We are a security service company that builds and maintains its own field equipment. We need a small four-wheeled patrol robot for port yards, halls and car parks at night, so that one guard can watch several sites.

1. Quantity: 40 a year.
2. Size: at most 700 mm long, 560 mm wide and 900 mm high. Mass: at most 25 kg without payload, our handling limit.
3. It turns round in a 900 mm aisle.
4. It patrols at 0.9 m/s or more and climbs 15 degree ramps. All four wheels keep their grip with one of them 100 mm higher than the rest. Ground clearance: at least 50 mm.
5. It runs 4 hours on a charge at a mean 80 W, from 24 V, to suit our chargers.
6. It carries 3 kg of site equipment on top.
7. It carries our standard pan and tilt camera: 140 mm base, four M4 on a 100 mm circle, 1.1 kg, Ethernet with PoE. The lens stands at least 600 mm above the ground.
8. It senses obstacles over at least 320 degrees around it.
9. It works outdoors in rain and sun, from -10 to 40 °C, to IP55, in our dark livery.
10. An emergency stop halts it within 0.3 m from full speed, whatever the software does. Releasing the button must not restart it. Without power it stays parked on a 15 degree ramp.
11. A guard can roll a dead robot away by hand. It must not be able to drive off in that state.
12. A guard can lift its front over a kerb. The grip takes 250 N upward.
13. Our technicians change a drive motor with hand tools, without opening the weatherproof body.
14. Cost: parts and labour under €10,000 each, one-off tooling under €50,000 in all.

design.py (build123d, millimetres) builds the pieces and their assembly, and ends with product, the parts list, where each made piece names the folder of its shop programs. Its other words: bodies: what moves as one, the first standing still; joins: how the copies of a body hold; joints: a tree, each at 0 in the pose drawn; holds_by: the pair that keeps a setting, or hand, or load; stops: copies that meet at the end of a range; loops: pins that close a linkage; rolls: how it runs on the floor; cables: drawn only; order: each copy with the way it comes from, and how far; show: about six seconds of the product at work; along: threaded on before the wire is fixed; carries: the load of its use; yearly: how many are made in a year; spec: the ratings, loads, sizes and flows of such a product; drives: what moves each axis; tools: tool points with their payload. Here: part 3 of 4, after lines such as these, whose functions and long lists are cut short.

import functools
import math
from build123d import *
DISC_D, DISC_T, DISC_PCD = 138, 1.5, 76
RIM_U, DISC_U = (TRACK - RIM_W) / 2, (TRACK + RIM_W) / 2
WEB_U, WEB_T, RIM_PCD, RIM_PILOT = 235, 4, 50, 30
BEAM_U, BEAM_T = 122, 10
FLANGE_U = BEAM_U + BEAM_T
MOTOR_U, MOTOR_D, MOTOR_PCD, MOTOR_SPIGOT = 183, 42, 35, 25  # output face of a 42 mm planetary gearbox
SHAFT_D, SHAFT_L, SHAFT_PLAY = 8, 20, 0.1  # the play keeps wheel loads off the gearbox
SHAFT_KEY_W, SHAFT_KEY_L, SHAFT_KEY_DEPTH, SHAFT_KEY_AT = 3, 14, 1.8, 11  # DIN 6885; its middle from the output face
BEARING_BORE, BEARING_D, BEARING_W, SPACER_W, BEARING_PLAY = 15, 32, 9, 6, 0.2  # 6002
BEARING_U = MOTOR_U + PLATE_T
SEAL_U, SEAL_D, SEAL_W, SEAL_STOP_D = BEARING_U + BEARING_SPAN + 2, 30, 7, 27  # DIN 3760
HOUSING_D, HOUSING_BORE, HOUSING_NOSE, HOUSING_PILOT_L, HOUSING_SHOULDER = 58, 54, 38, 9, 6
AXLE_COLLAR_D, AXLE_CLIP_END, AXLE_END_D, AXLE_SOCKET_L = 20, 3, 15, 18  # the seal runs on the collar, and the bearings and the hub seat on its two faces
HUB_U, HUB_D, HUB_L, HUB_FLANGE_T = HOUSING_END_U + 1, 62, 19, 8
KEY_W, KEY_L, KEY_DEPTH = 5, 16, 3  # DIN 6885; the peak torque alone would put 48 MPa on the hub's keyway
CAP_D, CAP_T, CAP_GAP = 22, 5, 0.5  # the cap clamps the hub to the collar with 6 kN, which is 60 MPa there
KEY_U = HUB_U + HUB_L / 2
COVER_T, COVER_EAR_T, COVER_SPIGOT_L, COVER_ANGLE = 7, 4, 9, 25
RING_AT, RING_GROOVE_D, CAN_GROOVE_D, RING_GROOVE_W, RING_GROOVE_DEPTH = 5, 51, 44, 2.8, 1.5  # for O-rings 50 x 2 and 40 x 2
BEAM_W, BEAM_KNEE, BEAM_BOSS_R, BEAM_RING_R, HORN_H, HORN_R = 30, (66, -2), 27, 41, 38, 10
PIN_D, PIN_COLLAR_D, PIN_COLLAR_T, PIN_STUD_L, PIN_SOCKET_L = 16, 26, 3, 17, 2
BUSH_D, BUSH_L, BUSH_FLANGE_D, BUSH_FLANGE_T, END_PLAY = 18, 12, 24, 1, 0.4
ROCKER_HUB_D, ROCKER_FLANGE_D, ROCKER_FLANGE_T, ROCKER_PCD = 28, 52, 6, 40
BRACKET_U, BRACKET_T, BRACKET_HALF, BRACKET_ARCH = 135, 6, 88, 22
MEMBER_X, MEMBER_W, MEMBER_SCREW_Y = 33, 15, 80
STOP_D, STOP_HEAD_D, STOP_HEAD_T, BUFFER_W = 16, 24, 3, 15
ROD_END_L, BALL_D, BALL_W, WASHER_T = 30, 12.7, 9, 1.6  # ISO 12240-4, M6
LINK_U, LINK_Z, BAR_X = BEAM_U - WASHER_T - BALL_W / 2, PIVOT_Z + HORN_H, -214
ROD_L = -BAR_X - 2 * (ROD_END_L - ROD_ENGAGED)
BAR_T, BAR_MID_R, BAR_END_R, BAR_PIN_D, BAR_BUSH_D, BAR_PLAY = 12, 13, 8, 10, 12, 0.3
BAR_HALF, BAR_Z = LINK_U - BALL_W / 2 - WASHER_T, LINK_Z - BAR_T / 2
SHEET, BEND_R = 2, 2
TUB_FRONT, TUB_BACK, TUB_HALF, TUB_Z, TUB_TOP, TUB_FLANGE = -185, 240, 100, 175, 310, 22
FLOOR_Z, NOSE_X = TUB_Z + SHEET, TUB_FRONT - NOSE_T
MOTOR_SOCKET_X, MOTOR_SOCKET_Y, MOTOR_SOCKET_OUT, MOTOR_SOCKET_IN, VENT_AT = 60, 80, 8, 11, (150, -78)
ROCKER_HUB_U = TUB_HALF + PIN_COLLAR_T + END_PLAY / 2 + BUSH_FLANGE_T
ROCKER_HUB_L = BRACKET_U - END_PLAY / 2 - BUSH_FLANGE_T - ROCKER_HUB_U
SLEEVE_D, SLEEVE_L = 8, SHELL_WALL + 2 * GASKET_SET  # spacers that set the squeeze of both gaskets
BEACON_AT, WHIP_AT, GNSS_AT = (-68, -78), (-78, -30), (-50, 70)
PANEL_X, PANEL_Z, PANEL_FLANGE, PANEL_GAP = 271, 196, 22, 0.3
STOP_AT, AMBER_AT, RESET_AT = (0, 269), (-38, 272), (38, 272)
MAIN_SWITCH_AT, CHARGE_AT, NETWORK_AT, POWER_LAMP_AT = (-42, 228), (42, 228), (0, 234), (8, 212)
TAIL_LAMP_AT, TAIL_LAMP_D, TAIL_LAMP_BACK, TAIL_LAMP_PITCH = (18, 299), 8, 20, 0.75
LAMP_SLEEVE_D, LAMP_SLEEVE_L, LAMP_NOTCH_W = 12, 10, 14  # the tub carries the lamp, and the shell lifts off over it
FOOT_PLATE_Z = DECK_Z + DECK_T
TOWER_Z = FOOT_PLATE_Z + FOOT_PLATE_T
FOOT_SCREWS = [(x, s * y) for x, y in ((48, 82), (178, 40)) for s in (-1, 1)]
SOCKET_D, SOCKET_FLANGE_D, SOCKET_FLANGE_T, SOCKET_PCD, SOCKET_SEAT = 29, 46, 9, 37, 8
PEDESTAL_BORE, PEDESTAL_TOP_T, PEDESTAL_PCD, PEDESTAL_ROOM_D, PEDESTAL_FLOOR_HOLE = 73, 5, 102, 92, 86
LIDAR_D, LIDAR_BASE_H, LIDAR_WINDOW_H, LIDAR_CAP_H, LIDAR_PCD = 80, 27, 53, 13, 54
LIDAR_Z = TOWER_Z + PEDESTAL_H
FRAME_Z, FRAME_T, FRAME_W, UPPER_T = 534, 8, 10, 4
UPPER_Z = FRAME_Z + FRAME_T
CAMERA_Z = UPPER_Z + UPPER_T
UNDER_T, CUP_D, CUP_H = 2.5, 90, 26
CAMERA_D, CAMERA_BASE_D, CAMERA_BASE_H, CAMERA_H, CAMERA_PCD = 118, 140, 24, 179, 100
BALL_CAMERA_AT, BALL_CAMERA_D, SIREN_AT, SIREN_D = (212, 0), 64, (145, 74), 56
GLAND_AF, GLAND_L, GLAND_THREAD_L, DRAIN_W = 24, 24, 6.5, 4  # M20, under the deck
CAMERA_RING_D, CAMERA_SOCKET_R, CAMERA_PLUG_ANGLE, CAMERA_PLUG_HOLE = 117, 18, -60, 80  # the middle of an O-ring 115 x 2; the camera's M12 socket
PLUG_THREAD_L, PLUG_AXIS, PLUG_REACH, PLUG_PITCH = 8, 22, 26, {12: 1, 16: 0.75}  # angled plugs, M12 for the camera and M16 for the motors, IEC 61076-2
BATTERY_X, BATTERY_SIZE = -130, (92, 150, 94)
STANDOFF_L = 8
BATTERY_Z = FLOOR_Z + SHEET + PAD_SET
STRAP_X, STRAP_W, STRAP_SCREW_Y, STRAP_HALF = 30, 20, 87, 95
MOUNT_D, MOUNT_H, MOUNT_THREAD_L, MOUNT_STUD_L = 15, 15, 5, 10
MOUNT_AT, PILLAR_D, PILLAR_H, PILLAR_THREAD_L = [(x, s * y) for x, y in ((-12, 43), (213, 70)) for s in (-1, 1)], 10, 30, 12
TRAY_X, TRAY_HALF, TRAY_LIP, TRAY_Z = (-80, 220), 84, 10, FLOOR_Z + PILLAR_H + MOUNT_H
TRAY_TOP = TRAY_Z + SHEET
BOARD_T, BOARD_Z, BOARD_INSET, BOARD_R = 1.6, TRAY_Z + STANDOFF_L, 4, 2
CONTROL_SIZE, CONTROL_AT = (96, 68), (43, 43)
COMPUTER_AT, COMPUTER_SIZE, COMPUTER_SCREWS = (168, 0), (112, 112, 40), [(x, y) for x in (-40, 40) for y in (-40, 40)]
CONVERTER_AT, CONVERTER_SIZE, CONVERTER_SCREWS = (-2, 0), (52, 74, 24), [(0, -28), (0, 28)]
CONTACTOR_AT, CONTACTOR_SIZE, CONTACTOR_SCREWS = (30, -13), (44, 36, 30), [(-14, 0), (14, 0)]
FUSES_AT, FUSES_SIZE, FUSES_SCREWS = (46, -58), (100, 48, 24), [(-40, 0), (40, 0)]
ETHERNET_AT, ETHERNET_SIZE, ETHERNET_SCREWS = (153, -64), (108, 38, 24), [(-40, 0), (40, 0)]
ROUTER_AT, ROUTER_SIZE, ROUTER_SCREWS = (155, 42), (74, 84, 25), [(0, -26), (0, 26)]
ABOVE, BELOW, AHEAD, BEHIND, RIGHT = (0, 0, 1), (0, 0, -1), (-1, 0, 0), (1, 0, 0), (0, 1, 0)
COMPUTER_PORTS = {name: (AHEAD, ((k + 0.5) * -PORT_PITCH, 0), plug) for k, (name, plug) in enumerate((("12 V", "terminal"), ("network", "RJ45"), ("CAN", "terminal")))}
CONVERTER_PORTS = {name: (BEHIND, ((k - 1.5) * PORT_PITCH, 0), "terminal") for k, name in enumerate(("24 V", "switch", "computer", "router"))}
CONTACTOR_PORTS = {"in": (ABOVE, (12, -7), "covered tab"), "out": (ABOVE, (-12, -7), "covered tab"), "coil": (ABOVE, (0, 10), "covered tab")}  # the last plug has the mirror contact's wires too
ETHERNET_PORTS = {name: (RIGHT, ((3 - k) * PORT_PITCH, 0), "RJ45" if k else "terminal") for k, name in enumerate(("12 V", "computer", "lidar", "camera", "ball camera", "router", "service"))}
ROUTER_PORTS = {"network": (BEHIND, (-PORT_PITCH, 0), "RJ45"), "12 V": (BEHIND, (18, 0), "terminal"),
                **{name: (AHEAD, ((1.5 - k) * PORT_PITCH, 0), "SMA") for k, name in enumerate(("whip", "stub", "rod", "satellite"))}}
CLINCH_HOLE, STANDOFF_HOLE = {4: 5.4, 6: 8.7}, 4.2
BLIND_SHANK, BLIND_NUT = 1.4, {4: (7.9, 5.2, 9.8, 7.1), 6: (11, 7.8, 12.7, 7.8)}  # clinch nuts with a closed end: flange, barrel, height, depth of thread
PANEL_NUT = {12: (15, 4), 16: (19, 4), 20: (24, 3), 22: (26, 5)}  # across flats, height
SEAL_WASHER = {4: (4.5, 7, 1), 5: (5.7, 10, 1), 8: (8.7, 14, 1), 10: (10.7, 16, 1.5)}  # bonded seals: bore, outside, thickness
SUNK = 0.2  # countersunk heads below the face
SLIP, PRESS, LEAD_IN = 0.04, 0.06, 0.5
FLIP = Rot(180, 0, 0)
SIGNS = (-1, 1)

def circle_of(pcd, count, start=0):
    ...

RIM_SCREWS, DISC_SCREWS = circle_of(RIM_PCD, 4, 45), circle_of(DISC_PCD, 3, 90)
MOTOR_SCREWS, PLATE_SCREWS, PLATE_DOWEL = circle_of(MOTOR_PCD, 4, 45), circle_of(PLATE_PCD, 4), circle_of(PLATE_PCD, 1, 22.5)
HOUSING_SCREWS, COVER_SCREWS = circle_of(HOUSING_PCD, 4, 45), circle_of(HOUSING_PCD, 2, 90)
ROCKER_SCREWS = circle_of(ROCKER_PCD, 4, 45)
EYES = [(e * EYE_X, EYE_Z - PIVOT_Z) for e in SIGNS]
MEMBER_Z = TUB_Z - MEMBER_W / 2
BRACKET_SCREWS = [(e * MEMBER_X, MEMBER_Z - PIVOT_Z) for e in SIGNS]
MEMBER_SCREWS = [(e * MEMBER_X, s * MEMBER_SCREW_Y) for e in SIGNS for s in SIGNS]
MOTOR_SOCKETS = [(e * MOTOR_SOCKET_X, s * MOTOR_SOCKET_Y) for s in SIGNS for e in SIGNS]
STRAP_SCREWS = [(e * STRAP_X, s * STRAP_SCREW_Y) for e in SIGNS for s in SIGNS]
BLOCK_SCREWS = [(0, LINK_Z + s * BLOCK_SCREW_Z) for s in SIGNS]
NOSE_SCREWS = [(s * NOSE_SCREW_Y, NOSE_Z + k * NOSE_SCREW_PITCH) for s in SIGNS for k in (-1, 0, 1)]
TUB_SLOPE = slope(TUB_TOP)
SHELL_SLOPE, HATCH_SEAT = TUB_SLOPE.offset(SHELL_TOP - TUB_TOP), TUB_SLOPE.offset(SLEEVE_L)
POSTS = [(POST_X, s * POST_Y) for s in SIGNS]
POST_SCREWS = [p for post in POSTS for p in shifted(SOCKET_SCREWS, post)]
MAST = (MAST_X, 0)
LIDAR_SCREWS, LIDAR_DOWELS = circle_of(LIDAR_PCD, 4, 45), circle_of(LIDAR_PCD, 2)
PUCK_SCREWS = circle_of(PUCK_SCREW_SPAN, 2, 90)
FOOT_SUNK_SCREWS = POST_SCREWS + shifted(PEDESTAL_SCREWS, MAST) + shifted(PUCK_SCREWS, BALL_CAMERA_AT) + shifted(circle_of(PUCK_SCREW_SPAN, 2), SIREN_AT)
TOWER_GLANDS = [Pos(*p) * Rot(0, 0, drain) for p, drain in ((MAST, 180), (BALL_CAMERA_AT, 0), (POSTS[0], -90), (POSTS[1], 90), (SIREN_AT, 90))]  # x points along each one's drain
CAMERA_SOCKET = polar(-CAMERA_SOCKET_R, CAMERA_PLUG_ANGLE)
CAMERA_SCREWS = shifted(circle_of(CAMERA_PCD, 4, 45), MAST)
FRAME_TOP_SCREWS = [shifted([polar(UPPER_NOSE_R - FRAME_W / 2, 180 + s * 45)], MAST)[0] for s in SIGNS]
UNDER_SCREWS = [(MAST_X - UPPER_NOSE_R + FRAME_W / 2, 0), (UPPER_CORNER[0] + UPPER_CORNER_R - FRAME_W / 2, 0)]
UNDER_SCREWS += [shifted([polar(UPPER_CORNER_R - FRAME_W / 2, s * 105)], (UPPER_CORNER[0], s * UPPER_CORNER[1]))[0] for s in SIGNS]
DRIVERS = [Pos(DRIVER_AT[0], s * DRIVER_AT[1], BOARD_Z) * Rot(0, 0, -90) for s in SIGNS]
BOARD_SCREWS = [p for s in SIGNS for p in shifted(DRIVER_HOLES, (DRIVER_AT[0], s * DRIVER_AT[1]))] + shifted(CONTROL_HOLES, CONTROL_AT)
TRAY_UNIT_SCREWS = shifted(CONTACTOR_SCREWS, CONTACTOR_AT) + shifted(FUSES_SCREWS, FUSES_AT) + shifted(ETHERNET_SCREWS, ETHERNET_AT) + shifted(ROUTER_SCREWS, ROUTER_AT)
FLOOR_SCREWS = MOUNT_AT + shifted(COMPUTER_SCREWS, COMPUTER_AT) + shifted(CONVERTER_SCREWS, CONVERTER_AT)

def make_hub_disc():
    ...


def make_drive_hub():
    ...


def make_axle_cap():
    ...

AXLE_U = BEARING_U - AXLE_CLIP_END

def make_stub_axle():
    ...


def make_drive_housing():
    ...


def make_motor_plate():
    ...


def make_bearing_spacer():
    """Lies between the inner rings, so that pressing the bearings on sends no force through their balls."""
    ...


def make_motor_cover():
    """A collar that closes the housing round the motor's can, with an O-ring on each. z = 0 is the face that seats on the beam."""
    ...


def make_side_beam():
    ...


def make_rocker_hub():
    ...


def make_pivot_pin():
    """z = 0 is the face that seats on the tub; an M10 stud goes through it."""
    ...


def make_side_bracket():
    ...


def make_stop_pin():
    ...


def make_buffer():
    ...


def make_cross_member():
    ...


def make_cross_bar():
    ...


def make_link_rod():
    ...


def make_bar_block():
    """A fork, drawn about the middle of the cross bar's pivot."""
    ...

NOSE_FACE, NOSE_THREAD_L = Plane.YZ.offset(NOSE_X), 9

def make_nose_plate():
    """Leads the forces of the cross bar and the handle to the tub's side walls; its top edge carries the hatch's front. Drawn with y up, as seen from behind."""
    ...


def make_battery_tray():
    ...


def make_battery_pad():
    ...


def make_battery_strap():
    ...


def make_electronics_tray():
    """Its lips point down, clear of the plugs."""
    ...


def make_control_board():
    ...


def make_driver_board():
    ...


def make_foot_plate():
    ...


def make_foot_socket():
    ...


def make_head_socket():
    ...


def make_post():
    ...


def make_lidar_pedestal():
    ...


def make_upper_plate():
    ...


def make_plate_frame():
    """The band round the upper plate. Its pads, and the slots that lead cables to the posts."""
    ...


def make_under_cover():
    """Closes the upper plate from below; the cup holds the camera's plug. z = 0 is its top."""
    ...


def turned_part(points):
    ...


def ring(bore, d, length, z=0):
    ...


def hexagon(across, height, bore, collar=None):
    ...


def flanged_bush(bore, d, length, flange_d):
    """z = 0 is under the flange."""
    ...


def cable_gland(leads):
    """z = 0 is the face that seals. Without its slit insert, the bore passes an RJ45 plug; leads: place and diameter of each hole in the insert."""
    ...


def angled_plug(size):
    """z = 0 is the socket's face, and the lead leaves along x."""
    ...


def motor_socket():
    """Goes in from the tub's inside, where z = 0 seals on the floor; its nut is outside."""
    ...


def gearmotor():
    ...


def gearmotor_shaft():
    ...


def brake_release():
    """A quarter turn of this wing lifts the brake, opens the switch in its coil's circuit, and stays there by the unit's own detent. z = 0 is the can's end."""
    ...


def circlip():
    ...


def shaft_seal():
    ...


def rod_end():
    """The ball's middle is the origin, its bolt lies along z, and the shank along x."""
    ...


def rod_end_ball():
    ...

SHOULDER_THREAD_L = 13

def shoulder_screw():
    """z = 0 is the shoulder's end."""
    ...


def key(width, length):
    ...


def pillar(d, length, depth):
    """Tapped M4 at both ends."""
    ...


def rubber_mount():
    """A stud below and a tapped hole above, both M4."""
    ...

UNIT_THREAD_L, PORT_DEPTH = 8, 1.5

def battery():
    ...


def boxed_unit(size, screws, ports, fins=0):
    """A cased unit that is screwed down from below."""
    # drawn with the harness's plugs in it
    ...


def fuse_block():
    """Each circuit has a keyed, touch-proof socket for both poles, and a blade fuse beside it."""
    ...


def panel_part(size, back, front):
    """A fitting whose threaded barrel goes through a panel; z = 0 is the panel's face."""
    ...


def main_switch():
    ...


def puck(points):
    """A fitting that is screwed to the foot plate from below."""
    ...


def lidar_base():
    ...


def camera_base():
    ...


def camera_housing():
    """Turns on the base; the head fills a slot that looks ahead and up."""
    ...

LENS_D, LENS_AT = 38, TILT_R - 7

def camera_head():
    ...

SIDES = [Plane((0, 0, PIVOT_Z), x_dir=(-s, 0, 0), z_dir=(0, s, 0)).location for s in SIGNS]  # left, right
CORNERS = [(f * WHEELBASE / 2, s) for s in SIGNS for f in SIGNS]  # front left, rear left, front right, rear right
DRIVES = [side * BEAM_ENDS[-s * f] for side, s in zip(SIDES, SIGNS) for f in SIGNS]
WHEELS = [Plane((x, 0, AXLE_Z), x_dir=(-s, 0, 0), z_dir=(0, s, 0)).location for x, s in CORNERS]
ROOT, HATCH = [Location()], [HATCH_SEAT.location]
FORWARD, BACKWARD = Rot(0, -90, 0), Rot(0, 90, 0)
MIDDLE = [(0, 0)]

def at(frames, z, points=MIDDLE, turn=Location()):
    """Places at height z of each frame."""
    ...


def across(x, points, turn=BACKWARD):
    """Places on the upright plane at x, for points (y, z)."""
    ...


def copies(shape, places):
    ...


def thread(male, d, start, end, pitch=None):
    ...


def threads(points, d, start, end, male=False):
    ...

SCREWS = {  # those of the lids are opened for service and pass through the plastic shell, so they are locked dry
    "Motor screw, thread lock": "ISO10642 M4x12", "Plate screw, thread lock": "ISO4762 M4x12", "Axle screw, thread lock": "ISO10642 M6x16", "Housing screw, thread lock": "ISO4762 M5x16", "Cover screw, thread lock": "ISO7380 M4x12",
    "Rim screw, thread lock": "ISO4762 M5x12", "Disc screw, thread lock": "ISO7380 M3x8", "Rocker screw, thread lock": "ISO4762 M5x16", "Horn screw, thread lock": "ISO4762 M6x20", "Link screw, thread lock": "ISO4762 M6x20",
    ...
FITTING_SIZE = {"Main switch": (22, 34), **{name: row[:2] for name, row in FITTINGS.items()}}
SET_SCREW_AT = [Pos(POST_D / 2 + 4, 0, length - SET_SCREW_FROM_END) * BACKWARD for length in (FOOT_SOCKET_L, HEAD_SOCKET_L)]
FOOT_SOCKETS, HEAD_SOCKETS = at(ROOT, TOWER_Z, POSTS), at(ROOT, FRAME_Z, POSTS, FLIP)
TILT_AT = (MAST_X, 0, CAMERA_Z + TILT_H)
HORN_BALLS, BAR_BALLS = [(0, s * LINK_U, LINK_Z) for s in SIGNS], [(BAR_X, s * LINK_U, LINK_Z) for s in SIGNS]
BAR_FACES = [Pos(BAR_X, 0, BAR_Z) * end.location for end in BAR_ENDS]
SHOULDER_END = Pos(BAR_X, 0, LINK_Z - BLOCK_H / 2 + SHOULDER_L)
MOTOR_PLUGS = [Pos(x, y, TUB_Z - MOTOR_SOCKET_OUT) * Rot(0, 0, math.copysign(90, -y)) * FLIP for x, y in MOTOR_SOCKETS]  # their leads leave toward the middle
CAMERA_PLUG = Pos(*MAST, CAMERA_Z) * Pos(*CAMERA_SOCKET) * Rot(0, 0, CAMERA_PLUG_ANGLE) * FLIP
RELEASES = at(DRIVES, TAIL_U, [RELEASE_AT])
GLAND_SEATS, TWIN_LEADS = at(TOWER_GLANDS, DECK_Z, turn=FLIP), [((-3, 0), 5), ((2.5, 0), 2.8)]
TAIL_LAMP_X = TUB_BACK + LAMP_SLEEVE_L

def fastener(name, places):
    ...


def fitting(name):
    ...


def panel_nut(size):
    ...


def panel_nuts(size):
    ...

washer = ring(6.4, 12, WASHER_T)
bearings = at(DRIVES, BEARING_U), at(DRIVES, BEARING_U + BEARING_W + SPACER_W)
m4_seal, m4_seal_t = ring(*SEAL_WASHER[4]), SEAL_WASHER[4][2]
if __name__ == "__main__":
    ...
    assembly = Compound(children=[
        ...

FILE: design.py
        *copies(make_hub_disc(), at(WHEELS, DISC_U)),  # Hub disc
        *copies(ring(3, 4, 6, -6), at(WHEELS, DISC_U, DISC_SCREWS)),  # Rim insert
        *fastener("Disc screw, thread lock", at(WHEELS, DISC_U + DISC_T, DISC_SCREWS)),  # Disc screw, thread lock
        *copies(ring(5.3, 10, 1), at(WHEELS, WEB_U + WEB_T, RIM_SCREWS)),  # Rim washer
        *fastener("Rim screw, thread lock", at(WHEELS, WEB_U + WEB_T + 1, RIM_SCREWS)),  # Rim screw, thread lock
        *copies(make_drive_hub(), at(WHEELS, HUB_U)),  # Drive hub
        *copies(make_stub_axle(), at(WHEELS, AXLE_U)),  # Stub axle
        *copies(key(KEY_W, KEY_L), at(WHEELS, KEY_U, [(AXLE_END_D / 2 - KEY_DEPTH, 0)])),  # Key
        *copies(make_axle_cap(), at(WHEELS, HUB_U + HUB_L)),  # Axle cap
        *fastener("Axle screw, thread lock", at(WHEELS, HUB_U + HUB_L + CAP_T - SUNK)),  # Axle screw, thread lock
        *copies(circlip(), at(WHEELS, BEARING_U, turn=FLIP)),  # Circlip
        *copies(ring(BEARING_BORE, 20.4, BEARING_W), bearings[0] + bearings[1]),  # Bearing inner ring
        *copies(ring(20.5, BEARING_D, BEARING_W), bearings[0] + bearings[1]),  # Bearing outer ring
        *copies(make_bearing_spacer(), at(DRIVES, BEARING_U + BEARING_W)),  # Bearing spacer
        *copies(shaft_seal(), at(DRIVES, SEAL_U)),  # Shaft seal
        *copies(make_drive_housing(), at(DRIVES, FLANGE_U)),  # Drive housing
        *copies(make_motor_plate(), at(DRIVES, MOTOR_U)),  # Motor plate
        *copies(turned_part([(0, 0), (1.2, 0), (1.5, 0.3), (1.5, 9.7), (1.2, 10), (0, 10)]), at(DRIVES, BEARING_U + HOUSING_SHOULDER - 10, PLATE_DOWEL)),  # Plate dowel
        *copies(gearmotor(), at(DRIVES, MOTOR_U)),  # Gearmotor
        *copies(gearmotor_shaft(), at(WHEELS, MOTOR_U)),  # Gearmotor shaft
        *copies(brake_release(), RELEASES),  # Brake release
        *copies(key(SHAFT_KEY_W, SHAFT_KEY_L), at(WHEELS, MOTOR_U + SHAFT_KEY_AT, [(SHAFT_D / 2 - SHAFT_KEY_DEPTH, 0)])),  # Motor key
        *fastener("Motor screw, thread lock", at(DRIVES, BEARING_U - SUNK, MOTOR_SCREWS)),  # Motor screw, thread lock
        *copies(m4_seal, at(DRIVES, BEARING_U + HOUSING_SHOULDER, PLATE_SCREWS)),  # Plate seal washer
        *fastener("Plate screw, thread lock", at(DRIVES, BEARING_U + HOUSING_SHOULDER + m4_seal_t, PLATE_SCREWS)),  # Plate screw, thread lock
        *fastener("Housing screw, thread lock", at(DRIVES, BEAM_U, HOUSING_SCREWS, FLIP)),  # Housing screw, thread lock
        *copies(make_motor_cover(), at(DRIVES, BEAM_U)),  # Motor cover
        *copies(Solid.make_torus(RING_GROOVE_D / 2 + 0.75, 1), at(DRIVES, BEAM_U + RING_AT)),  # Cover O-ring
        *copies(Solid.make_torus(CAN_GROOVE_D / 2 - 0.75, 1), at(DRIVES, BEAM_U - COVER_T / 2)),  # Can O-ring
        *fastener("Cover screw, thread lock", at(DRIVES, BEAM_U - COVER_EAR_T, COVER_SCREWS, FLIP)),  # Cover screw, thread lock

        *copies(make_side_beam(), at(SIDES, BEAM_U)),  # Side beam
        *copies(make_rocker_hub(), at(SIDES, ROCKER_HUB_U)),  # Rocker hub
        *fastener("Rocker screw, thread lock", at(SIDES, BEAM_U - ROCKER_FLANGE_T, ROCKER_SCREWS, FLIP)),  # Rocker screw, thread lock
        *copies(flanged_bush(PIN_D + SLIP, BUSH_D, BUSH_L, BUSH_FLANGE_D), at(SIDES, ROCKER_HUB_U, turn=FLIP) + at(SIDES, ROCKER_HUB_U + ROCKER_HUB_L)),  # Rocker bush
        *copies(make_pivot_pin(), at(SIDES, TUB_HALF)),  # Pivot pin
        *copies(ring(*SEAL_WASHER[10]), at(SIDES, TUB_HALF - SHEET, turn=FLIP)),  # Pin seal washer
        *copies(hexagon(16, 8.4, 10, (14, 11.4)), at(SIDES, TUB_HALF - SHEET - SEAL_WASHER[10][2], turn=FLIP)),  # Pin locknut
        *copies(make_side_bracket(), at(SIDES, BRACKET_U)),  # Side bracket
        *fastener("Pin screw, thread lock", at(SIDES, BRACKET_U + BRACKET_T - SUNK)),  # Pin screw, thread lock
        *fastener("Bracket screw, thread lock", at(SIDES, BRACKET_U + BRACKET_T, BRACKET_SCREWS)),  # Bracket screw, thread lock
        *copies(make_stop_pin(), at(SIDES, BRACKET_U - BUFFER_W - STOP_HEAD_T, EYES)),  # Stop pin
        *copies(make_buffer(), at(SIDES, BRACKET_U - BUFFER_W, EYES)),  # Buffer
        *fastener("Buffer screw, thread lock", at(SIDES, BRACKET_U + BRACKET_T, EYES)),  # Buffer screw, thread lock
        *copies(make_cross_member(), at(ROOT, MEMBER_Z, [(e * MEMBER_X, 0) for e in SIGNS])),  # Cross member
        *copies(ring(*SEAL_WASHER[5]), at(ROOT, FLOOR_Z, MEMBER_SCREWS)),  # Member seal washer
        *fastener("Member screw, thread lock", at(ROOT, FLOOR_Z + SEAL_WASHER[5][2], MEMBER_SCREWS)),  # Member screw, thread lock
        NOSE_FACE.location * make_nose_plate(),  # Nose plate-1
        *copies(ring(*SEAL_WASHER[5]), across(TUB_FRONT + SHEET, NOSE_SCREWS)),  # Nose seal washer
        *fastener("Nose screw, thread lock", across(TUB_FRONT + SHEET + SEAL_WASHER[5][2], NOSE_SCREWS)),  # Nose screw, thread lock
        Pos(BAR_X, 0, LINK_Z) * make_bar_block(),  # Bar block-1
        *fastener("Block screw, thread lock", across(TUB_FRONT - SUNK, BLOCK_SCREWS)),  # Block screw, thread lock
        Pos(BAR_X, 0, BAR_Z) * make_cross_bar(),  # Cross bar-1
        *copies(flanged_bush(BAR_PIN_D + SLIP, BAR_BUSH_D, 6, 18), [Pos(BAR_X, 0, BAR_Z) * FLIP, Pos(BAR_X, 0, BAR_Z + BAR_T)]),  # Bar bush
        SHOULDER_END * FLIP * shoulder_screw(),  # Shoulder screw-1
        SHOULDER_END * ring(8.4, 16, WASHER_T),  # Bar washer-1
        SHOULDER_END * Pos(0, 0, WASHER_T) * hexagon(13, 6.8, 8, (11.4, 9.2)),  # Bar locknut-1
        *copies(rod_end(), [Pos(p) * Rot(90, 0, 180) for p in HORN_BALLS] + [Pos(p) * Rot(90, 0, 0) for p in BAR_BALLS]),  # Rod end
        *copies(rod_end_ball(), [Pos(p) * Rot(90, 0, 0) for p in HORN_BALLS + BAR_BALLS]),  # Rod end ball
        *copies(make_link_rod(), across((BAR_X - ROD_L) / 2, [p[1:] for p in BAR_BALLS])),  # Link rod
        *copies(hexagon(10, 3, 6), across(-ROD_END_L, [p[1:] for p in BAR_BALLS], FORWARD) + across(BAR_X + ROD_END_L, [p[1:] for p in BAR_BALLS])),  # Link nut
        *copies(washer, at(SIDES, BEAM_U - WASHER_T, [(0, HORN_H)]) + BAR_FACES),  # Link washer
        *fastener("Horn screw, thread lock", at(SIDES, LINK_U - BALL_W / 2, [(0, HORN_H)], FLIP)),  # Horn screw, thread lock
        *fastener("Link screw, thread lock", at(BAR_FACES, WASHER_T + BALL_W)),  # Link screw, thread lock

        *copies(motor_socket(), at(ROOT, FLOOR_Z, MOTOR_SOCKETS)),  # Motor socket
        *copies(panel_nut(20), at(ROOT, TUB_Z, MOTOR_SOCKETS, FLIP)),  # Socket nut
        *copies(angled_plug(16), MOTOR_PLUGS),  # Motor plug
        Pos(*VENT_AT, TUB_Z) * FLIP * fitting("Vent"),  # Vent-1
        Pos(*VENT_AT, FLOOR_Z) * panel_nut(12),  # Vent nut-1
        Pos(BATTERY_X, 0, FLOOR_Z) * make_battery_tray(),  # Battery tray-1
        Pos(BATTERY_X, 0, FLOOR_Z + SHEET) * make_battery_pad(),  # Battery pad-1
        Pos(BATTERY_X, 0, BATTERY_Z) * battery(),  # Battery-1
        *copies(make_battery_strap(), at([Pos(BATTERY_X, 0)], FLOOR_Z + SHEET, [(e * STRAP_X, 0) for e in SIGNS])),  # Battery strap
        *fastener("Strap screw, thread lock", at([Pos(BATTERY_X, 0)], FLOOR_Z + 2 * SHEET, STRAP_SCREWS)),  # Strap screw, thread lock
        Pos(*COMPUTER_AT, FLOOR_Z) * boxed_unit(COMPUTER_SIZE, COMPUTER_SCREWS, COMPUTER_PORTS),  # Computer-1
        Pos(*CONVERTER_AT, FLOOR_Z) * boxed_unit(CONVERTER_SIZE, CONVERTER_SCREWS, CONVERTER_PORTS, fins=6),  # Converter-1

        *copies(pillar(PILLAR_D, PILLAR_H, PILLAR_THREAD_L), at(ROOT, FLOOR_Z, MOUNT_AT)),  # Pillar
        *copies(m4_seal, at(ROOT, TUB_Z, FLOOR_SCREWS, FLIP)),  # Floor seal washer
        *fastener("Floor screw, thread lock", at(ROOT, TUB_Z - m4_seal_t, FLOOR_SCREWS, FLIP)),  # Floor screw, thread lock
        *copies(rubber_mount(), at(ROOT, FLOOR_Z + PILLAR_H, MOUNT_AT)),  # Rubber mount
        Pos(0, 0, TRAY_Z) * make_electronics_tray(),  # Electronics tray-1
        *fastener("Tray screw, thread lock", at(ROOT, TRAY_TOP, MOUNT_AT)),  # Tray screw, thread lock
        *copies(ring(3, STANDOFF_HOLE, STANDOFF_L), at(ROOT, TRAY_Z, BOARD_SCREWS)),  # Board standoff
        *copies(make_driver_board(), DRIVERS),  # Motor driver board
        Pos(*CONTROL_AT, BOARD_Z) * make_control_board(),  # Control board-1
        *fastener("Board screw, thread lock", at(ROOT, BOARD_Z + BOARD_T, BOARD_SCREWS)),  # Board screw, thread lock
        Pos(*CONTACTOR_AT, TRAY_TOP) * boxed_unit(CONTACTOR_SIZE, CONTACTOR_SCREWS, CONTACTOR_PORTS),  # Contactor-1
        Pos(*FUSES_AT, TRAY_TOP) * fuse_block(),  # Fuse block-1
        Pos(*ETHERNET_AT, TRAY_TOP) * boxed_unit(ETHERNET_SIZE, ETHERNET_SCREWS, ETHERNET_PORTS),  # Ethernet switch-1
        Pos(*ROUTER_AT, TRAY_TOP) * boxed_unit(ROUTER_SIZE, ROUTER_SCREWS, ROUTER_PORTS),  # Router-1
        *fastener("Unit screw, thread lock", at(ROOT, TRAY_Z, TRAY_UNIT_SCREWS, FLIP)),  # Unit screw, thread lock

        Pos(PANEL_X, *STOP_AT) * BACKWARD * fitting("Stop button"),  # Stop button-1
        Pos(PANEL_X, *STOP_AT) * BACKWARD * turned_part([(6, 0), (16, 0), (16, 5), (13, 11), (6, 11)]),  # Stop button collar-1
        Pos(PANEL_X, *MAIN_SWITCH_AT) * BACKWARD * main_switch(),  # Main switch-1
        Pos(PANEL_X, *CHARGE_AT) * BACKWARD * fitting("Charge socket"),  # Charge socket-1
        Pos(PANEL_X, *AMBER_AT) * BACKWARD * fitting("Amber lamp"),  # Amber lamp-1
        Pos(PANEL_X, *RESET_AT) * BACKWARD * fitting("Reset button"),  # Reset button-1
        Pos(PANEL_X, *NETWORK_AT) * BACKWARD * fitting("Network socket"),  # Network socket-1
        Pos(PANEL_X, *POWER_LAMP_AT) * BACKWARD * fitting("Power lamp"),  # Power lamp-1
        Pos(TAIL_LAMP_X, *TAIL_LAMP_AT) * BACKWARD * panel_part(TAIL_LAMP_D, TAIL_LAMP_BACK, [(7, 0), (7, 4, 3), (0, 4)]),  # Tail lamp-1
        Pos(TUB_BACK, *TAIL_LAMP_AT) * BACKWARD * ring(TAIL_LAMP_D + 0.2, LAMP_SLEEVE_D, LAMP_SLEEVE_L),  # Tail lamp sleeve-1
        Pos(TUB_BACK - SHEET, *TAIL_LAMP_AT) * FORWARD * ring(*SEAL_WASHER[8]),  # Lamp seal washer-1
        Pos(TUB_BACK - SHEET - SEAL_WASHER[8][2], *TAIL_LAMP_AT) * FORWARD * hexagon(11, 2.5, TAIL_LAMP_D),  # Tail lamp nut-1
        *copies(cable_gland([((0, 0), 5)]), GLAND_SEATS[:2]),  # Network gland
        GLAND_SEATS[2] * cable_gland(TWIN_LEADS),  # Twin gland-1
        *copies(cable_gland([((0, 0), 3)]), GLAND_SEATS[3:]),  # Signal gland
        *copies(panel_nut(20), at(TOWER_GLANDS, FOOT_PLATE_Z)),  # Gland nut
        HATCH_SEAT.location * Pos(*BEACON_AT, SHEET) * fitting("Beacon"),  # Beacon-1
        HATCH_SEAT.location * Pos(*GNSS_AT, SHEET) * fitting("Satellite antenna"),  # Satellite antenna-1
        HATCH_SEAT.location * Pos(*WHIP_AT, SHEET) * fitting("Whip antenna"),  # Whip antenna-1
        *copies(panel_nut(22), panel_nuts(22)),  # Large panel nut
        *copies(panel_nut(16), panel_nuts(16)),  # Middle panel nut
        *copies(panel_nut(12), panel_nuts(12)),  # Small panel nut

        Pos(0, 0, FOOT_PLATE_Z) * make_foot_plate(),  # Foot plate-1
        *fastener("Foot plate screw, thread lock", at(ROOT, TOWER_Z, FOOT_SCREWS)),  # Foot plate screw, thread lock
        *fastener("Tower screw, thread lock", at(ROOT, FOOT_PLATE_Z + SUNK, FOOT_SUNK_SCREWS, FLIP)),  # Tower screw, thread lock
        Pos(*MAST, TOWER_Z) * make_lidar_pedestal(),  # Lidar pedestal-1
        *copies(turned_part([(0, 0), (1.5, 0), (1.5, 8), (0, 8)]), at([Pos(*MAST)], LIDAR_Z - 4, LIDAR_DOWELS)),  # Lidar dowel
        Pos(*MAST, LIDAR_Z) * lidar_base(),  # Lidar-1
        Pos(*MAST, LIDAR_Z + LIDAR_BASE_H) * turned_part([(0, 0), (LIDAR_D / 2 - 0.5, 0), (LIDAR_D / 2 - 0.5, LIDAR_WINDOW_H), (0, LIDAR_WINDOW_H)]),  # Lidar window-1
        Pos(*MAST, LIDAR_Z + LIDAR_BASE_H + LIDAR_WINDOW_H) * turned_part([(0, 0), (LIDAR_D / 2, 0), (LIDAR_D / 2, LIDAR_CAP_H, 3), (0, LIDAR_CAP_H)]),  # Lidar cap-1
        *fastener("Lidar screw, thread lock", at([Pos(*MAST)], LIDAR_Z - PEDESTAL_TOP_T, LIDAR_SCREWS, FLIP)),  # Lidar screw, thread lock
        Pos(*BALL_CAMERA_AT, TOWER_Z) * puck([(0, 0), (25, 0), (25, 9), (BALL_CAMERA_D / 2, 18, 10), (BALL_CAMERA_D / 2, BALL_CAMERA_D, BALL_CAMERA_D / 2 - 1), (0, BALL_CAMERA_D)]),  # Ball camera-1
        Pos(*SIREN_AT, TOWER_Z) * Rot(0, 0, 90) * puck([(0, 0), (SIREN_D / 2, 0), (SIREN_D / 2, 50, 22), (0, 50)]),  # Siren-1
        *copies(make_foot_socket(), FOOT_SOCKETS),  # Foot socket
        *copies(make_post(), at(ROOT, TOWER_Z + SOCKET_SEAT, POSTS)),  # Post
        *copies(make_head_socket(), HEAD_SOCKETS),  # Head socket
        *fastener("Post set screw, thread lock", [socket * place for sockets, place in zip((FOOT_SOCKETS, HEAD_SOCKETS), SET_SCREW_AT) for socket in sockets]),  # Post set screw, thread lock
        Pos(0, 0, FRAME_Z) * make_plate_frame(),  # Plate frame-1
        Pos(0, 0, FRAME_Z) * make_under_cover(),  # Under cover-1
        *fastener("Under cover screw, thread lock", at(ROOT, FRAME_Z - UNDER_T, UNDER_SCREWS, FLIP)),  # Under cover screw, thread lock
        Pos(0, 0, UPPER_Z) * make_upper_plate(),  # Upper plate-1
        *fastener("Head screw, thread lock", at(ROOT, CAMERA_Z - SUNK, POST_SCREWS)),  # Head screw, thread lock
        *fastener("Frame screw, thread lock", at(ROOT, CAMERA_Z - SUNK, FRAME_TOP_SCREWS)),  # Frame screw, thread lock
        Pos(*POSTS[0], CAMERA_Z) * fitting("Rod antenna"),  # Rod antenna-1
        Pos(*POSTS[1], CAMERA_Z) * fitting("Stub antenna"),  # Stub antenna-1
        Pos(*MAST, CAMERA_Z - RING_GROOVE_DEPTH / 2) * Solid.make_torus(CAMERA_RING_D / 2, 1),  # Camera O-ring-1
        Pos(*MAST, CAMERA_Z) * camera_base(),  # Camera base-1
        CAMERA_PLUG * angled_plug(12),  # Camera plug-1
        Pos(*MAST, CAMERA_Z) * camera_housing(),  # Camera housing-1
        Pos(TILT_AT) * camera_head(),  # Camera head-1
        Pos(TILT_AT) * FORWARD * turned_part([(0, LENS_AT), (LENS_D / 2, LENS_AT), (LENS_D / 2, LENS_AT + 2), (0, LENS_AT + 2)]),  # Camera window-1
        *fastener("Camera screw, thread lock", at(ROOT, UPPER_Z, CAMERA_SCREWS, FLIP)),  # Camera screw, thread lock
    ])


# ---------------------------------------------------------------- the product
def made(material, finish, **more):
    return {"material": material, "finish": finish, **more}


def bought(name, finish, grams, material=None, **more):
    return {"bought": name, "finish": finish, "grams": grams, **({"material": material} if material else {}), **more}


def tapped_unit(name, finish, grams, screws):
    return bought(name, finish, grams, threads=threads(screws, 4, 0, UNIT_THREAD_L))


def panel_unit(piece, name, finish, grams):
    size, back = FITTING_SIZE[piece]
    return {piece: bought(name, finish, grams, threads=threads(MIDDLE, size, 0, 2 - back, male=True))}


def locknut(size):
    return bought(f"panel locknut M{size} x 1.5", "nickel", {12: 2.7, 16: 3.8, 20: 4.7, 22: 8.5}[size], "brass C360", threads=threads(MIDDLE, size, 0, PANEL_NUT[size][1]))


def some(piece, first, last=None):
    return [f"{piece}-{k}" for k in range(first, (last or first) + 1)]


def of(k, *pieces):
    """The copies of station k (1, 2, ...); a piece may be given as (name, copies a station)."""
    rows = [p if isinstance(p, tuple) else (p, 1) for p in pieces]
    return [name for piece, each in rows for name in some(piece, (k - 1) * each + 1, k * each)]


def put(names, way=None, travel=30, **more):
    return {"put": [names] if isinstance(names, str) else names, **({"from": [round(v, 4) for v in way], "travel": travel} if way else {}), **more}


def group(name, *steps):
    return {"group": name, "steps": list(steps)}


SHEET_AL, BAR_AL, STAINLESS = "aluminium 5052-H32", "aluminium 6061-T6", "stainless steel 303"
BLACK, BRIGHT, DARK = "black paint", "aluminium", "#1c1c1e plastic"
MADE = {
    "Tub": made(SHEET_AL, BLACK), "Body shell": made("ASA", DARK), "Deck": made(SHEET_AL, BLACK), "Battery hatch": made(SHEET_AL, "#5a5c60 paint"),
    "Deck gasket": made("foam", "black foam"), "Hatch gasket": made("foam", "black foam"), "Carry handle": made("PA12", DARK),
    "Handle stay": made(BAR_AL, BRIGHT),
    "Panel hood": made(SHEET_AL, BLACK), "Control panel": made(SHEET_AL, BLACK),
    "Tyre": made("rubber NR", "#5b5955 rubber"), "Foam core": made("foam", "grey foam"), "Rim": made("PA6-GF30", DARK), "Hub disc": made(SHEET_AL, BLACK),
    "Drive hub": made(BAR_AL, BRIGHT), "Stub axle": made("stainless steel 420", "stainless steel"), "Bearing spacer": made(BAR_AL, BRIGHT), "Drive housing": made(BAR_AL, BRIGHT),
    "Motor plate": made(BAR_AL, BRIGHT), "Motor cover": made("PA12", DARK),
    "Side beam": made(BAR_AL, BLACK), "Rocker hub": made(BAR_AL, BRIGHT), "Pivot pin": made(STAINLESS, "stainless steel"), "Side bracket": made(BAR_AL, BLACK),
    "Stop pin": made(BAR_AL, BRIGHT), "Buffer": made("rubber EPDM", "black rubber"), "Cross member": made(BAR_AL, BLACK), "Bar block": made(BAR_AL, BRIGHT), "Cross bar": made(BAR_AL, BRIGHT),
    "Battery tray": made(SHEET_AL, BRIGHT), "Battery pad": made("foam", "black foam"), "Battery strap": made(SHEET_AL, BRIGHT),
    "Electronics tray": made(SHEET_AL, BRIGHT), "Roof rail": made(SHEET_AL, BRIGHT), "Motor driver board": made("FR4", "green"), "Control board": made("FR4", "green"),
    "Foot plate": made(BAR_AL, BLACK), "Lidar pedestal": made(BAR_AL, BLACK), "Foot socket": made(BAR_AL, BLACK), "Head socket": made(BAR_AL, BLACK), "Post": made(BAR_AL, BLACK),
    "Plate frame": made(BAR_AL, BLACK), "Under cover": made("PA12", DARK), "Upper plate": made(BAR_AL, BLACK),
    "Panel collar": made("PA12", DARK), "Collar gasket": made("foam", "black foam"), "Rear rim gasket": made("foam", "black foam"), "Front rim gasket": made("foam", "black foam"),
    "Nose plate": made(BAR_AL, BLACK), "Link rod": made(STAINLESS, "stainless steel"), "Handle spigot": made(BAR_AL, BRIGHT), "Axle cap": made(STAINLESS, "stainless steel")}
GEARMOTOR = ("brushless gear motor 42 mm, IP65, 24 V 70 W 5000 rpm, eight poles, 50:1, 5 N m at its keyed shaft, with three Hall sensors as its encoder, "
             "and a spring-applied brake of 0.1 N m, 24 V 3 W, whose latching hand release opens a switch in series with its coil")
GLAND = "cable gland M20 x 1.5, IP68, with a slit insert for {}"
PLUG_THREAD = {size: [thread(True, size, (0, 0, 0), (0, 0, -PLUG_THREAD_L), pitch)] for size, pitch in PLUG_PITCH.items()}
CAMERA = "pan and tilt camera IP66, PoE 802.3af 48 V 12 W on an X-coded M12 socket, with geared servo motors and encoders"
STOP_BUTTON = "emergency stop button 22 mm, latching, two closed contacts, IP65"
LIDAR, ROD_END = "lidar scanner 360 degrees, 80 mm, Ethernet with PoE 802.3af 48 V 5 W", "rod end M6 female, ISO 12240-4"
BOUGHT = {
    **{piece: {"bought": name, "finish": "stainless steel"} for piece, name in SCREWS.items()},
    **{piece: {"bought": SCREWS[piece], "finish": "black zinc flake"} for piece in ("Buffer screw, thread lock", "Bracket screw, thread lock", "Deck screw, nylon patch", "Hatch screw, nylon patch", "Sealed lid screw, nylon patch", "Foot plate screw, thread lock", "Post set screw, thread lock", "Head screw, thread lock", "Frame screw, thread lock")},
    **{piece: {"bought": name} for piece, name in {
        "Tub nut": "CLINCH M4", "Rail nut": "CLINCH M4", "Panel clinch nut": "CLINCH M4", "Board standoff": "STANDOFF M3x8", "Rim insert": "INSERT M3x6",
        "Rim washer": "ISO7089 M5", "Link washer": "ISO7089 M6", "Pin locknut": "ISO7040 M10", "Link nut": "ISO4035 M6",
        "Bar washer": "ISO7089 M8", "Bar locknut": "ISO7040 M8", "Bearing inner ring": "BEARING 6002", "Bearing outer ring": "BEARING 6002", "Cover O-ring": "ORING 50x2", "Can O-ring": "ORING 40x2",
        "Camera O-ring": "ORING 115x2", "Plate dowel": "ISO2338 3x10", "Lidar dowel": "ISO2338 3x8"}.items()},
    **{piece: bought(f"blind self-clinching nut M{size}, closed end, set in sealant", "stainless steel", grams, "stainless steel 304", threads=threads(MIDDLE, size, -BLIND_SHANK, BLIND_NUT[size][3] - BLIND_SHANK))
       for piece, size, grams in (("Blind nut", 4, 1.6), ("Deck nut", 6, 4.6))},
    "Key": bought("parallel key DIN 6885 A 5 x 5 x 16", "steel", 2.9, "steel C45"),
    "Motor key": bought("parallel key DIN 6885 A 3 x 3 x 14", "steel", 0.9, "steel C45"),
    "Handle washer": bought("wide washer ISO 7093 M6", "stainless steel", 2.8, "stainless steel 304"),
    **{f"{place} seal washer": bought("bonded seal {} x {} x {}, steel with an NBR lip".format(*SEAL_WASHER[size]), "stainless steel", grams, "stainless steel 304")
       for place, size, grams in (("Plate", 4, 0.2), ("Floor", 4, 0.2), ("Rail", 4, 0.2), ("Lid", 4, 0.2), ("Member", 5, 0.4), ("Nose", 5, 0.4), ("Lamp", 8, 0.7), ("Pin", 10, 1.2))},
    "Lid sleeve": bought(f"spacer sleeve {SLEEVE_D} x 4.3 x {SLEEVE_L}", BRIGHT, 0.6, BAR_AL),
    "Corner sealant": bought("neutral-cure silicone sealant", "black rubber", 0.2, "silicone"),
    "Circlip": bought("circlip DIN 471 15 x 1", "blackened steel", 0.7, "spring steel", flexible=True),
    "Shaft seal": bought("radial shaft seal DIN 3760 20 x 30 x 7 NBR", "black rubber", 6, "rubber NBR"),
    "Gearmotor": bought(GEARMOTOR, "steel", 680, threads=threads(MOTOR_SCREWS, 4, 0, -8)), "Gearmotor shaft": bought(GEARMOTOR, "steel", 11), "Brake release": bought(GEARMOTOR, DARK, 3),
    "Motor plug": bought("angled M16 hybrid plug, 3 x 10 A and 12 x 2 A, IP67, moulded on the motor's lead", DARK, 32, threads=PLUG_THREAD[16]),
    "Motor socket": bought("M16 hybrid panel socket, 3 x 10 A and 12 x 2 A, rear mounting M20 x 1.5, IP67, with O-ring, lead and Micro-Fit plug", "nickel", 24,
                           threads=threads(MIDDLE, 20, 0, -SHEET - MOTOR_SOCKET_OUT, male=True) + [thread(False, 16, (0, 0, -SHEET - MOTOR_SOCKET_OUT), (0, 0, -1), PLUG_PITCH[16])]),
    "Rocker bush": bought("flanged polymer plain bearing 16 x 18 x 12", "grey plastic", 1.3, "acetal (POM)"),
    "Bar bush": bought("flanged polymer plain bearing 10 x 12 x 6", "grey plastic", 0.5, "acetal (POM)"),
    "Shoulder screw": bought("shoulder screw ISO 7379 10 x 40, M8", "stainless steel", 39, "stainless steel 304", threads=threads(MIDDLE, 8, 0, -SHOULDER_THREAD_L, male=True)),
    "Rod end": bought(ROD_END, "zinc steel", 22, threads=[thread(False, 6, (ROD_END_L, 0, 0), (ROD_END_L - 14, 0, 0))]), "Rod end ball": bought(ROD_END, "steel", 5),
    "Rubber mount": bought("rubber-metal mount 15 x 15, M4 stud and M4 female", "black rubber", 7,
                           threads=threads(MIDDLE, 4, 0, -MOUNT_STUD_L, male=True) + threads(MIDDLE, 4, MOUNT_H, MOUNT_H - MOUNT_THREAD_L)),
    "Pillar": bought(f"spacer M4 x {PILLAR_H}, female both ends", BRIGHT, 5.5, BAR_AL, threads=threads(MIDDLE, 4, 0, PILLAR_THREAD_L) + threads(MIDDLE, 4, PILLAR_H, PILLAR_H - PILLAR_THREAD_L)),
    "Battery": bought("lithium-ion battery 24 V 15 Ah (seven cells in series) with protection board, 40 A fuse, thermistor and XT60 socket", "#2b5fa8 plastic", 2300),
    "Contactor": tapped_unit("contactor 24 V coil, 40 A DC, with a mirror contact and covered tabs", "grey plastic", 120, CONTACTOR_SCREWS),
    "Fuse block": tapped_unit("closed DC fuse block with six keyed Powerpole sockets; blade fuses 30 A main, 25 A, 10 A and 5 A, and on a switched bus 7.5 A and 2 A", DARK, 140, FUSES_SCREWS),
    "Converter": tapped_unit("DC-DC converter 24 V to 12 V 8 A, input 18 to 36 V, cooled through its base", BRIGHT, 130, CONVERTER_SCREWS),
    "Ethernet switch": tapped_unit("Ethernet switch with six ports, four with PoE 802.3af from its own 48 V booster of 40 W; input 12 V, own use 5 W", "#30507a paint", 140, ETHERNET_SCREWS),
    "Computer": tapped_unit("fanless embedded computer with CAN, 12 V 15 W, cooled through its base", "#3c3c40 paint", 450, COMPUTER_SCREWS),
    "Router": tapped_unit("cellular router with Wi-Fi and GNSS, external antennas, 12 V 4 W", BRIGHT, 125, ROUTER_SCREWS),
    **panel_unit("Stop button", STOP_BUTTON, "#d0281e plastic", 30), "Stop button collar": bought(STOP_BUTTON, "#f0d040 plastic", 5),
    **panel_unit("Main switch", "rotary main switch 22 mm, 24 V 10 A, IP65", DARK, 40),
    **panel_unit("Charge socket", "charging socket 22 mm, 2 poles 10 A, with cap", "nickel", 30),
    **panel_unit("Amber lamp", "LED indicator 16 mm, amber, 24 V 0.5 W", "#f0b030 plastic", 10),
    **panel_unit("Reset button", "push button 16 mm, IP65", "stainless steel", 15),
    **panel_unit("Network socket", "M12 Ethernet socket with cap", "nickel", 18),
    **panel_unit("Power lamp", "LED indicator 12 mm, blue, 24 V 0.3 W", "#b8d8f0 plastic", 6),
    **panel_unit("Beacon", "LED beacon 22 mm, white, 24 V 2 W, with a plug in its stud", "white plastic", 30),
    **panel_unit("Satellite antenna", "GNSS dome antenna, stud mount", "#4a4a4a plastic", 55),
    **panel_unit("Whip antenna", "Wi-Fi whip antenna, stud mount", "#6a6050 plastic", 15),
    **panel_unit("Rod antenna", "cellular rod antenna, stud mount", "#2e2e30 plastic", 110),
    **panel_unit("Stub antenna", "cellular diversity stub antenna, stud mount", DARK, 45),
    **panel_unit("Vent", "membrane vent plug M12", DARK, 3),
    "Vent nut": locknut(12), "Socket nut": locknut(20), "Gland nut": locknut(20), "Small panel nut": locknut(12), "Middle panel nut": locknut(16), "Large panel nut": locknut(22),
    "Tail lamp": bought("LED indicator 8 mm, IP67, 24 V 0.3 W, with lead and PicoBlade plug", "#c8dcf0 plastic", 5, threads=[thread(True, TAIL_LAMP_D, (0, 0, 0), (0, 0, 2 - TAIL_LAMP_BACK), TAIL_LAMP_PITCH)]),
    "Tail lamp sleeve": bought(f"spacer sleeve {LAMP_SLEEVE_D} x 8.2 x {LAMP_SLEEVE_L}, black anodised", BLACK, 1.6, BAR_AL),
    "Tail lamp nut": bought("panel locknut M8 x 0.75", "nickel", 1.2, "brass C360", threads=[thread(False, TAIL_LAMP_D, (0, 0, 0), (0, 0, 2.5), TAIL_LAMP_PITCH)]),
    **{f"{kind} gland": bought(GLAND.format(leads), DARK, 10, threads=threads(MIDDLE, 20, 0, -GLAND_THREAD_L, male=True))
       for kind, leads in (("Network", "a lead of 5 mm"), ("Twin", "leads of 5 and 2.8 mm"), ("Signal", "a lead of 3 mm"))},
    "Lidar": tapped_unit(LIDAR, BRIGHT, 220, LIDAR_SCREWS), "Lidar window": bought(LIDAR, "#0c0c10 plastic", 140), "Lidar cap": bought(LIDAR, BRIGHT, 40),
    "Ball camera": tapped_unit("fisheye ball camera IP66, PoE 802.3af 48 V 3 W", "#262a34 plastic", 130, PUCK_SCREWS),
    "Siren": tapped_unit("siren IP65, 24 V 5 W", DARK, 70, PUCK_SCREWS),
    "Camera plug": bought("angled M12 plug, X-coded, eight poles, IP67, moulded on an Ethernet lead", DARK, 18, threads=PLUG_THREAD[12]),
    "Camera base": bought(CAMERA, "white plastic", 400, threads=threads(circle_of(CAMERA_PCD, 4, 45), 4, 0, UNIT_THREAD_L) + [thread(False, 12, (*CAMERA_SOCKET, 0), (*CAMERA_SOCKET, PLUG_THREAD_L + 1), PLUG_PITCH[12])]),
    "Camera housing": bought(CAMERA, "white plastic", 400),
    "Camera head": bought(CAMERA, "white plastic", 280), "Camera window": bought(CAMERA, "#0c0c10 plastic", 10)}

WHEEL_NAMES, SIDE_NAMES = ["front left", "rear left", "front right", "rear right"], ["left", "right"]
OFF_SLOPE, UNDER_SLOPE = tuple(TUB_SLOPE.z_dir), tuple(-TUB_SLOPE.z_dir)


def bearing(k):
    return [f"Bearing inner ring-{k}", f"Bearing outer ring-{k}"]


def wheel_body(k):
    return of(k, "Tyre", "Foam core", "Rim", "Hub disc", ("Rim insert", 3), ("Disc screw, thread lock", 3), ("Rim washer", 4), ("Rim screw, thread lock", 4), "Drive hub", "Stub axle", "Key", "Axle cap",
              "Axle screw, thread lock", "Circlip", "Bearing inner ring", "Bearing spacer", "Gearmotor shaft", "Motor key") + of(k + 4, "Bearing inner ring")


def rocker_body(k):
    drives = [name for n in (2 * k - 1, 2 * k) for name in of(n, "Drive housing", "Bearing outer ring", "Shaft seal", "Motor plate", "Plate dowel", ("Motor screw, thread lock", 4), ("Plate seal washer", 4), ("Plate screw, thread lock", 4),
              ("Housing screw, thread lock", 4), "Gearmotor", "Motor cover", "Cover O-ring", "Can O-ring", ("Cover screw, thread lock", 2)) + of(n + 4, "Bearing outer ring")]
    return of(k, "Side beam", "Rocker hub", ("Rocker screw, thread lock", 4), "Rocker bush", "Rod end ball", "Link washer", "Horn screw, thread lock") + of(k + 2, "Rocker bush") + drives


def drive_steps(k, s):
    """The axle goes onto the motor's keyed shaft in plain sight, and both go into the housing as one."""
    out, inward, key_way = (0, s, 0), (0, -s, 0), (-s, 0, 0)
    return group(f"drive {k}", put(of(k, "Drive housing")), put(of(k, "Plate dowel"), out, 40),
                 group(f"motor {k}", put(of(k, "Gearmotor", "Gearmotor shaft", "Brake release")), put(of(k, "Motor key"), key_way), put(of(k, "Motor plate"), out), put(of(k, ("Motor screw, thread lock", 4)), out),
                       group(f"axle {k}", put(of(k, "Stub axle")), put(bearing(k + 4), inward, 40), put(of(k, "Bearing spacer"), inward), put(bearing(k), inward), put(of(k, "Circlip"), inward)),
                       put(f"@axle {k}", out)),
                 put(f"@motor {k}", inward, 130), put(of(k, ("Plate seal washer", 4)), out, 60), put(of(k, ("Plate screw, thread lock", 4)), out, 60), put(of(k, "Shaft seal"), out),
                 put(of(k, "Key"), key_way), put(of(k, "Drive hub"), out), put(of(k, "Axle cap"), out), put(of(k, "Axle screw, thread lock"), out))


def rocker_steps(k, s):
    out, inward = (0, s, 0), (0, -s, 0)
    steps = [put(of(k, "Side beam")), group(f"rocker hub {k}", put(of(k, "Rocker hub")), put(of(k, "Rocker bush"), inward), put(of(k + 2, "Rocker bush"), out)),
             put(f"@rocker hub {k}", inward), put(of(k, ("Rocker screw, thread lock", 4)), inward)]
    for n in (2 * k - 1, 2 * k):
        steps += [drive_steps(n, s), put(f"@drive {n}", out, 90), put(of(n, ("Housing screw, thread lock", 4)), inward, 80),
                  group(f"cover {n}", put(of(n, "Motor cover")), put(of(n, "Cover O-ring"), out), put(of(n, "Can O-ring"), inward)),
                  put(f"@cover {n}", inward, 80), put(of(n, ("Cover screw, thread lock", 2)), inward, 70)]
    link = group(f"link {k}", put(of(k, "Link rod")), put(of(k, "Link nut"), BEHIND), put(of(k + 2, "Link nut"), AHEAD), put(of(k, "Rod end", "Rod end ball"), BEHIND), put(of(k + 2, "Rod end", "Rod end ball"), AHEAD))
    return [group(f"rocker {k}", *steps, put(of(k, "Link washer"), inward), link, put(f"@link {k}", inward), put(of(k, "Horn screw, thread lock"), inward)), put(f"@rocker {k}", out, 80),
            group(f"bracket {k}", put(of(k, "Side bracket")), put(of(k, ("Buffer", 2)), inward), put(of(k, ("Stop pin", 2)), inward), put(of(k, ("Buffer screw, thread lock", 2)), out)),
            put(f"@bracket {k}", out, 40), put(of(k, ("Bracket screw, thread lock", 2), "Pin screw, thread lock"), out), put(of(k + 2, "Link washer"), ABOVE, 80), put(of(k, "Link screw, thread lock"), out)]


def wheel_steps(k, s):
    out = (0, s, 0)
    return [group(f"wheel {k}", put(of(k, "Rim")), put(of(k, ("Rim insert", 3)), out), group(f"tyre {k}", put(of(k, "Tyre")), put(of(k, "Foam core"), out, 110)),
                  put(f"@tyre {k}", out, 110)),
            put(f"@wheel {k}", out, 110), put(of(k, ("Rim washer", 4)), out), put(of(k, ("Rim screw, thread lock", 4)), out), put(of(k, "Hub disc"), out), put(of(k, ("Disc screw, thread lock", 3)), out)]


ORDER = [
    put("Tub-1"), put(some("Tub nut", 1, 10), BELOW, 10), put(some("Tub nut", 11, 14), UNDER_SLOPE, 10), put(some("Blind nut", 1, 4), AHEAD, 10), put(some("Blind nut", 5, 8), BELOW),
    put(some("Corner sealant", 1, 4), in_place="poured"), put(some("Motor socket", 1, 4), ABOVE, 150), put([*some("Socket nut", 1, 4), "Vent-1"], BELOW), put("Vent nut-1", ABOVE, 150),
    put(some("Cross member", 1, 2), BELOW), put(some("Member seal washer", 1, 4), ABOVE, 150), put(some("Member screw, thread lock", 1, 4), ABOVE, 150),
    *[step for k, s in enumerate(SIGNS, 1) for step in (put(of(k, "Pivot pin"), (0, s, 0)), put(of(k, "Pin seal washer"), (0, -s, 0)), put(of(k, "Pin locknut"), (0, -s, 0)))],
    group("nose", put("Nose plate-1"), put(["Bar block-1", *some("Handle stay", 1, 2)], AHEAD), put(some("Block screw, thread lock", 1, 2) + some("Stay screw, thread lock", 1, 2), BEHIND)),
    put("@nose", AHEAD), put(some("Nose seal washer", 1, 6), BEHIND), put(some("Nose screw, thread lock", 1, 6), BEHIND),
    put(["Computer-1", "Converter-1", *some("Pillar", 1, 4)], ABOVE, 150),  # the two units on heat paste
    put(some("Floor seal washer", 1, 10), BELOW), put(some("Floor screw, thread lock", 1, 10), BELOW), put(some("Rubber mount", 1, 4), ABOVE, 120),
    group("cross bar", put("Cross bar-1"), put("Bar bush-1", BELOW), put("Bar bush-2", ABOVE)), put("@cross bar", AHEAD, 50),
    put("Shoulder screw-1", BELOW, 60), put("Bar washer-1", ABOVE), put("Bar locknut-1", ABOVE),
    *rocker_steps(1, -1), *rocker_steps(2, 1), put(some("Motor plug", 1, 4), BELOW),
    put("Panel hood-1", BEHIND), put(some("Hood screw, thread lock", 1, 4), BEHIND, 60),
    group("tray", put("Electronics tray-1"), put(some("Board standoff", 1, 12), BELOW), put(["Contactor-1", "Fuse block-1", "Ethernet switch-1", "Router-1"], ABOVE),
          put(some("Unit screw, thread lock", 1, 8), BELOW), put([*some("Motor driver board", 1, 2), "Control board-1"], ABOVE, 60), put(some("Board screw, thread lock", 1, 12), ABOVE, 60)),
    put("@tray", ABOVE, 110), put(some("Tray screw, thread lock", 1, 4), ABOVE, 110),
    group("panel", put("Control panel-1"), put(some("Panel clinch nut", 1, 2), (0, 1, 0), 10), put(some("Panel clinch nut", 3, 4), (0, -1, 0), 10),
          put(["Stop button-1", "Stop button collar-1"], BEHIND, 50), put(["Main switch-1", "Charge socket-1", "Amber lamp-1", "Reset button-1", "Network socket-1", "Power lamp-1"], BEHIND, 50),
          put(some("Large panel nut", 1, 3) + some("Middle panel nut", 1, 3) + ["Small panel nut-1"], AHEAD, 50),
          group("collar", put("Panel collar-1"), put("Collar gasket-1", AHEAD), put("Collar gasket-2", BEHIND)), put("@collar", AHEAD, 50)),
    put("@panel", BEHIND, 70), put(some("Panel screw, thread lock", 1, 2), (0, -1, 0)), put(some("Panel screw, thread lock", 3, 4), (0, 1, 0)),
    put("Tail lamp sleeve-1", BEHIND), put("Tail lamp-1", BEHIND), put("Lamp seal washer-1", AHEAD), put("Tail lamp nut-1", AHEAD),
    put("Battery tray-1", ABOVE, 140), put("Battery pad-1", ABOVE, 140),
    group("rail", put("Roof rail-1"), put(some("Rail nut", 1, 2), BELOW, 10), put(some("Rail nut", 3, 4), UNDER_SLOPE, 10), put(some("Rail nut", 5, 6), (0, 1, 0), 10), put(some("Rail nut", 7, 8), (0, -1, 0), 10)),
    put("@rail", ABOVE, 50), *[put(of(k, (piece, 2)), (0, s, 0)) for k, s in enumerate(SIGNS, 1) for piece in ("Rail seal washer", "Rail screw, thread lock")],
    group("shell", put("Body shell-1"), put("Rear rim gasket-1", BELOW, 150), put("Front rim gasket-1", BELOW, 150)),
    put("@shell", ABOVE, 150), put(some("Lid sleeve", 1, 12), ABOVE), put(some("Lid sleeve", 13, 20), OFF_SLOPE),
    group("handle", put("Carry handle-1"), put(some("Handle spigot", 1, 2), BEHIND, 50)), put("@handle", AHEAD), put(some("Handle washer", 1, 2), AHEAD, 90), put(some("Handle screw, thread lock", 1, 2), AHEAD, 110),
    put("Battery-1", ABOVE, 140), put(some("Battery strap", 1, 2), ABOVE, 140), put(some("Strap screw, thread lock", 1, 4), ABOVE, 140),
    group("hatch", put("Battery hatch-1"), put(["Beacon-1", "Satellite antenna-1", "Whip antenna-1"], OFF_SLOPE), put(["Large panel nut-4", "Middle panel nut-4", "Small panel nut-2"], UNDER_SLOPE)),
    put("Hatch gasket-1", OFF_SLOPE), put("@hatch", OFF_SLOPE), put(some("Lid seal washer", 3, 6), OFF_SLOPE), put(some("Hatch screw, nylon patch", 1, 4) + some("Sealed lid screw, nylon patch", 3, 6), OFF_SLOPE),
    group("deck",  # the whole tower is built on it and its leads are sealed in the glands; they are plugged in while it lies behind the robot
          put("Deck-1"), put(some("Deck nut", 1, 8), BELOW), put("Network gland-1", BELOW), put("Gland nut-1", ABOVE),
          group("tower", put("Foot plate-1"),
                group("lidar", put("Lidar pedestal-1"), put(some("Lidar dowel", 1, 2), ABOVE), put(["Lidar-1", "Lidar window-1", "Lidar cap-1"], ABOVE), put(some("Lidar screw, thread lock", 1, 4), BELOW, 100)),
                put("@lidar", ABOVE), put([*some("Foot socket", 1, 2), "Ball camera-1", "Siren-1"], ABOVE), put(some("Tower screw, thread lock", 1, 14), BELOW), put(some("Gland nut", 2, 5), BELOW)),
          put("@tower", ABOVE), put(some("Foot plate screw, thread lock", 1, 4), ABOVE, 200), put(["Network gland-2", "Twin gland-1", *some("Signal gland", 1, 2)], BELOW),
          put(some("Post", 1, 2), ABOVE, 70), put(some("Head socket", 1, 2), ABOVE, 60), put(some("Post set screw, thread lock", 1, 4), BEHIND),
          group("head", put("Upper plate-1"), put("Plate frame-1", BELOW), put(some("Frame screw, thread lock", 1, 2), ABOVE), put("Camera O-ring-1", ABOVE),
                put(["Camera base-1", "Camera housing-1", "Camera head-1", "Camera window-1"], ABOVE), put([*some("Camera screw, thread lock", 1, 4), "Camera plug-1"], BELOW),
                put("Under cover-1", BELOW), put(some("Under cover screw, thread lock", 1, 4), BELOW)),
          put("@head", ABOVE, 50), put(some("Head screw, thread lock", 1, 6), ABOVE), put(["Rod antenna-1", "Stub antenna-1"], ABOVE)),
    put("Deck gasket-1", ABOVE), put("@deck", ABOVE, 40), put(some("Lid seal washer", 1, 2), ABOVE), put(some("Deck screw, nylon patch", 1, 10) + some("Sealed lid screw, nylon patch", 1, 2), ABOVE),
    *[step for k, (_, s) in enumerate(CORNERS, 1) for step in wheel_steps(k, s)]]

# ---------------------------------------------------------------- harness
BEND_DIAMETERS = 3.1
RED, BLACK_LEAD, GREY, BLUE = "red plastic", "black rubber", "grey plastic", "blue plastic"
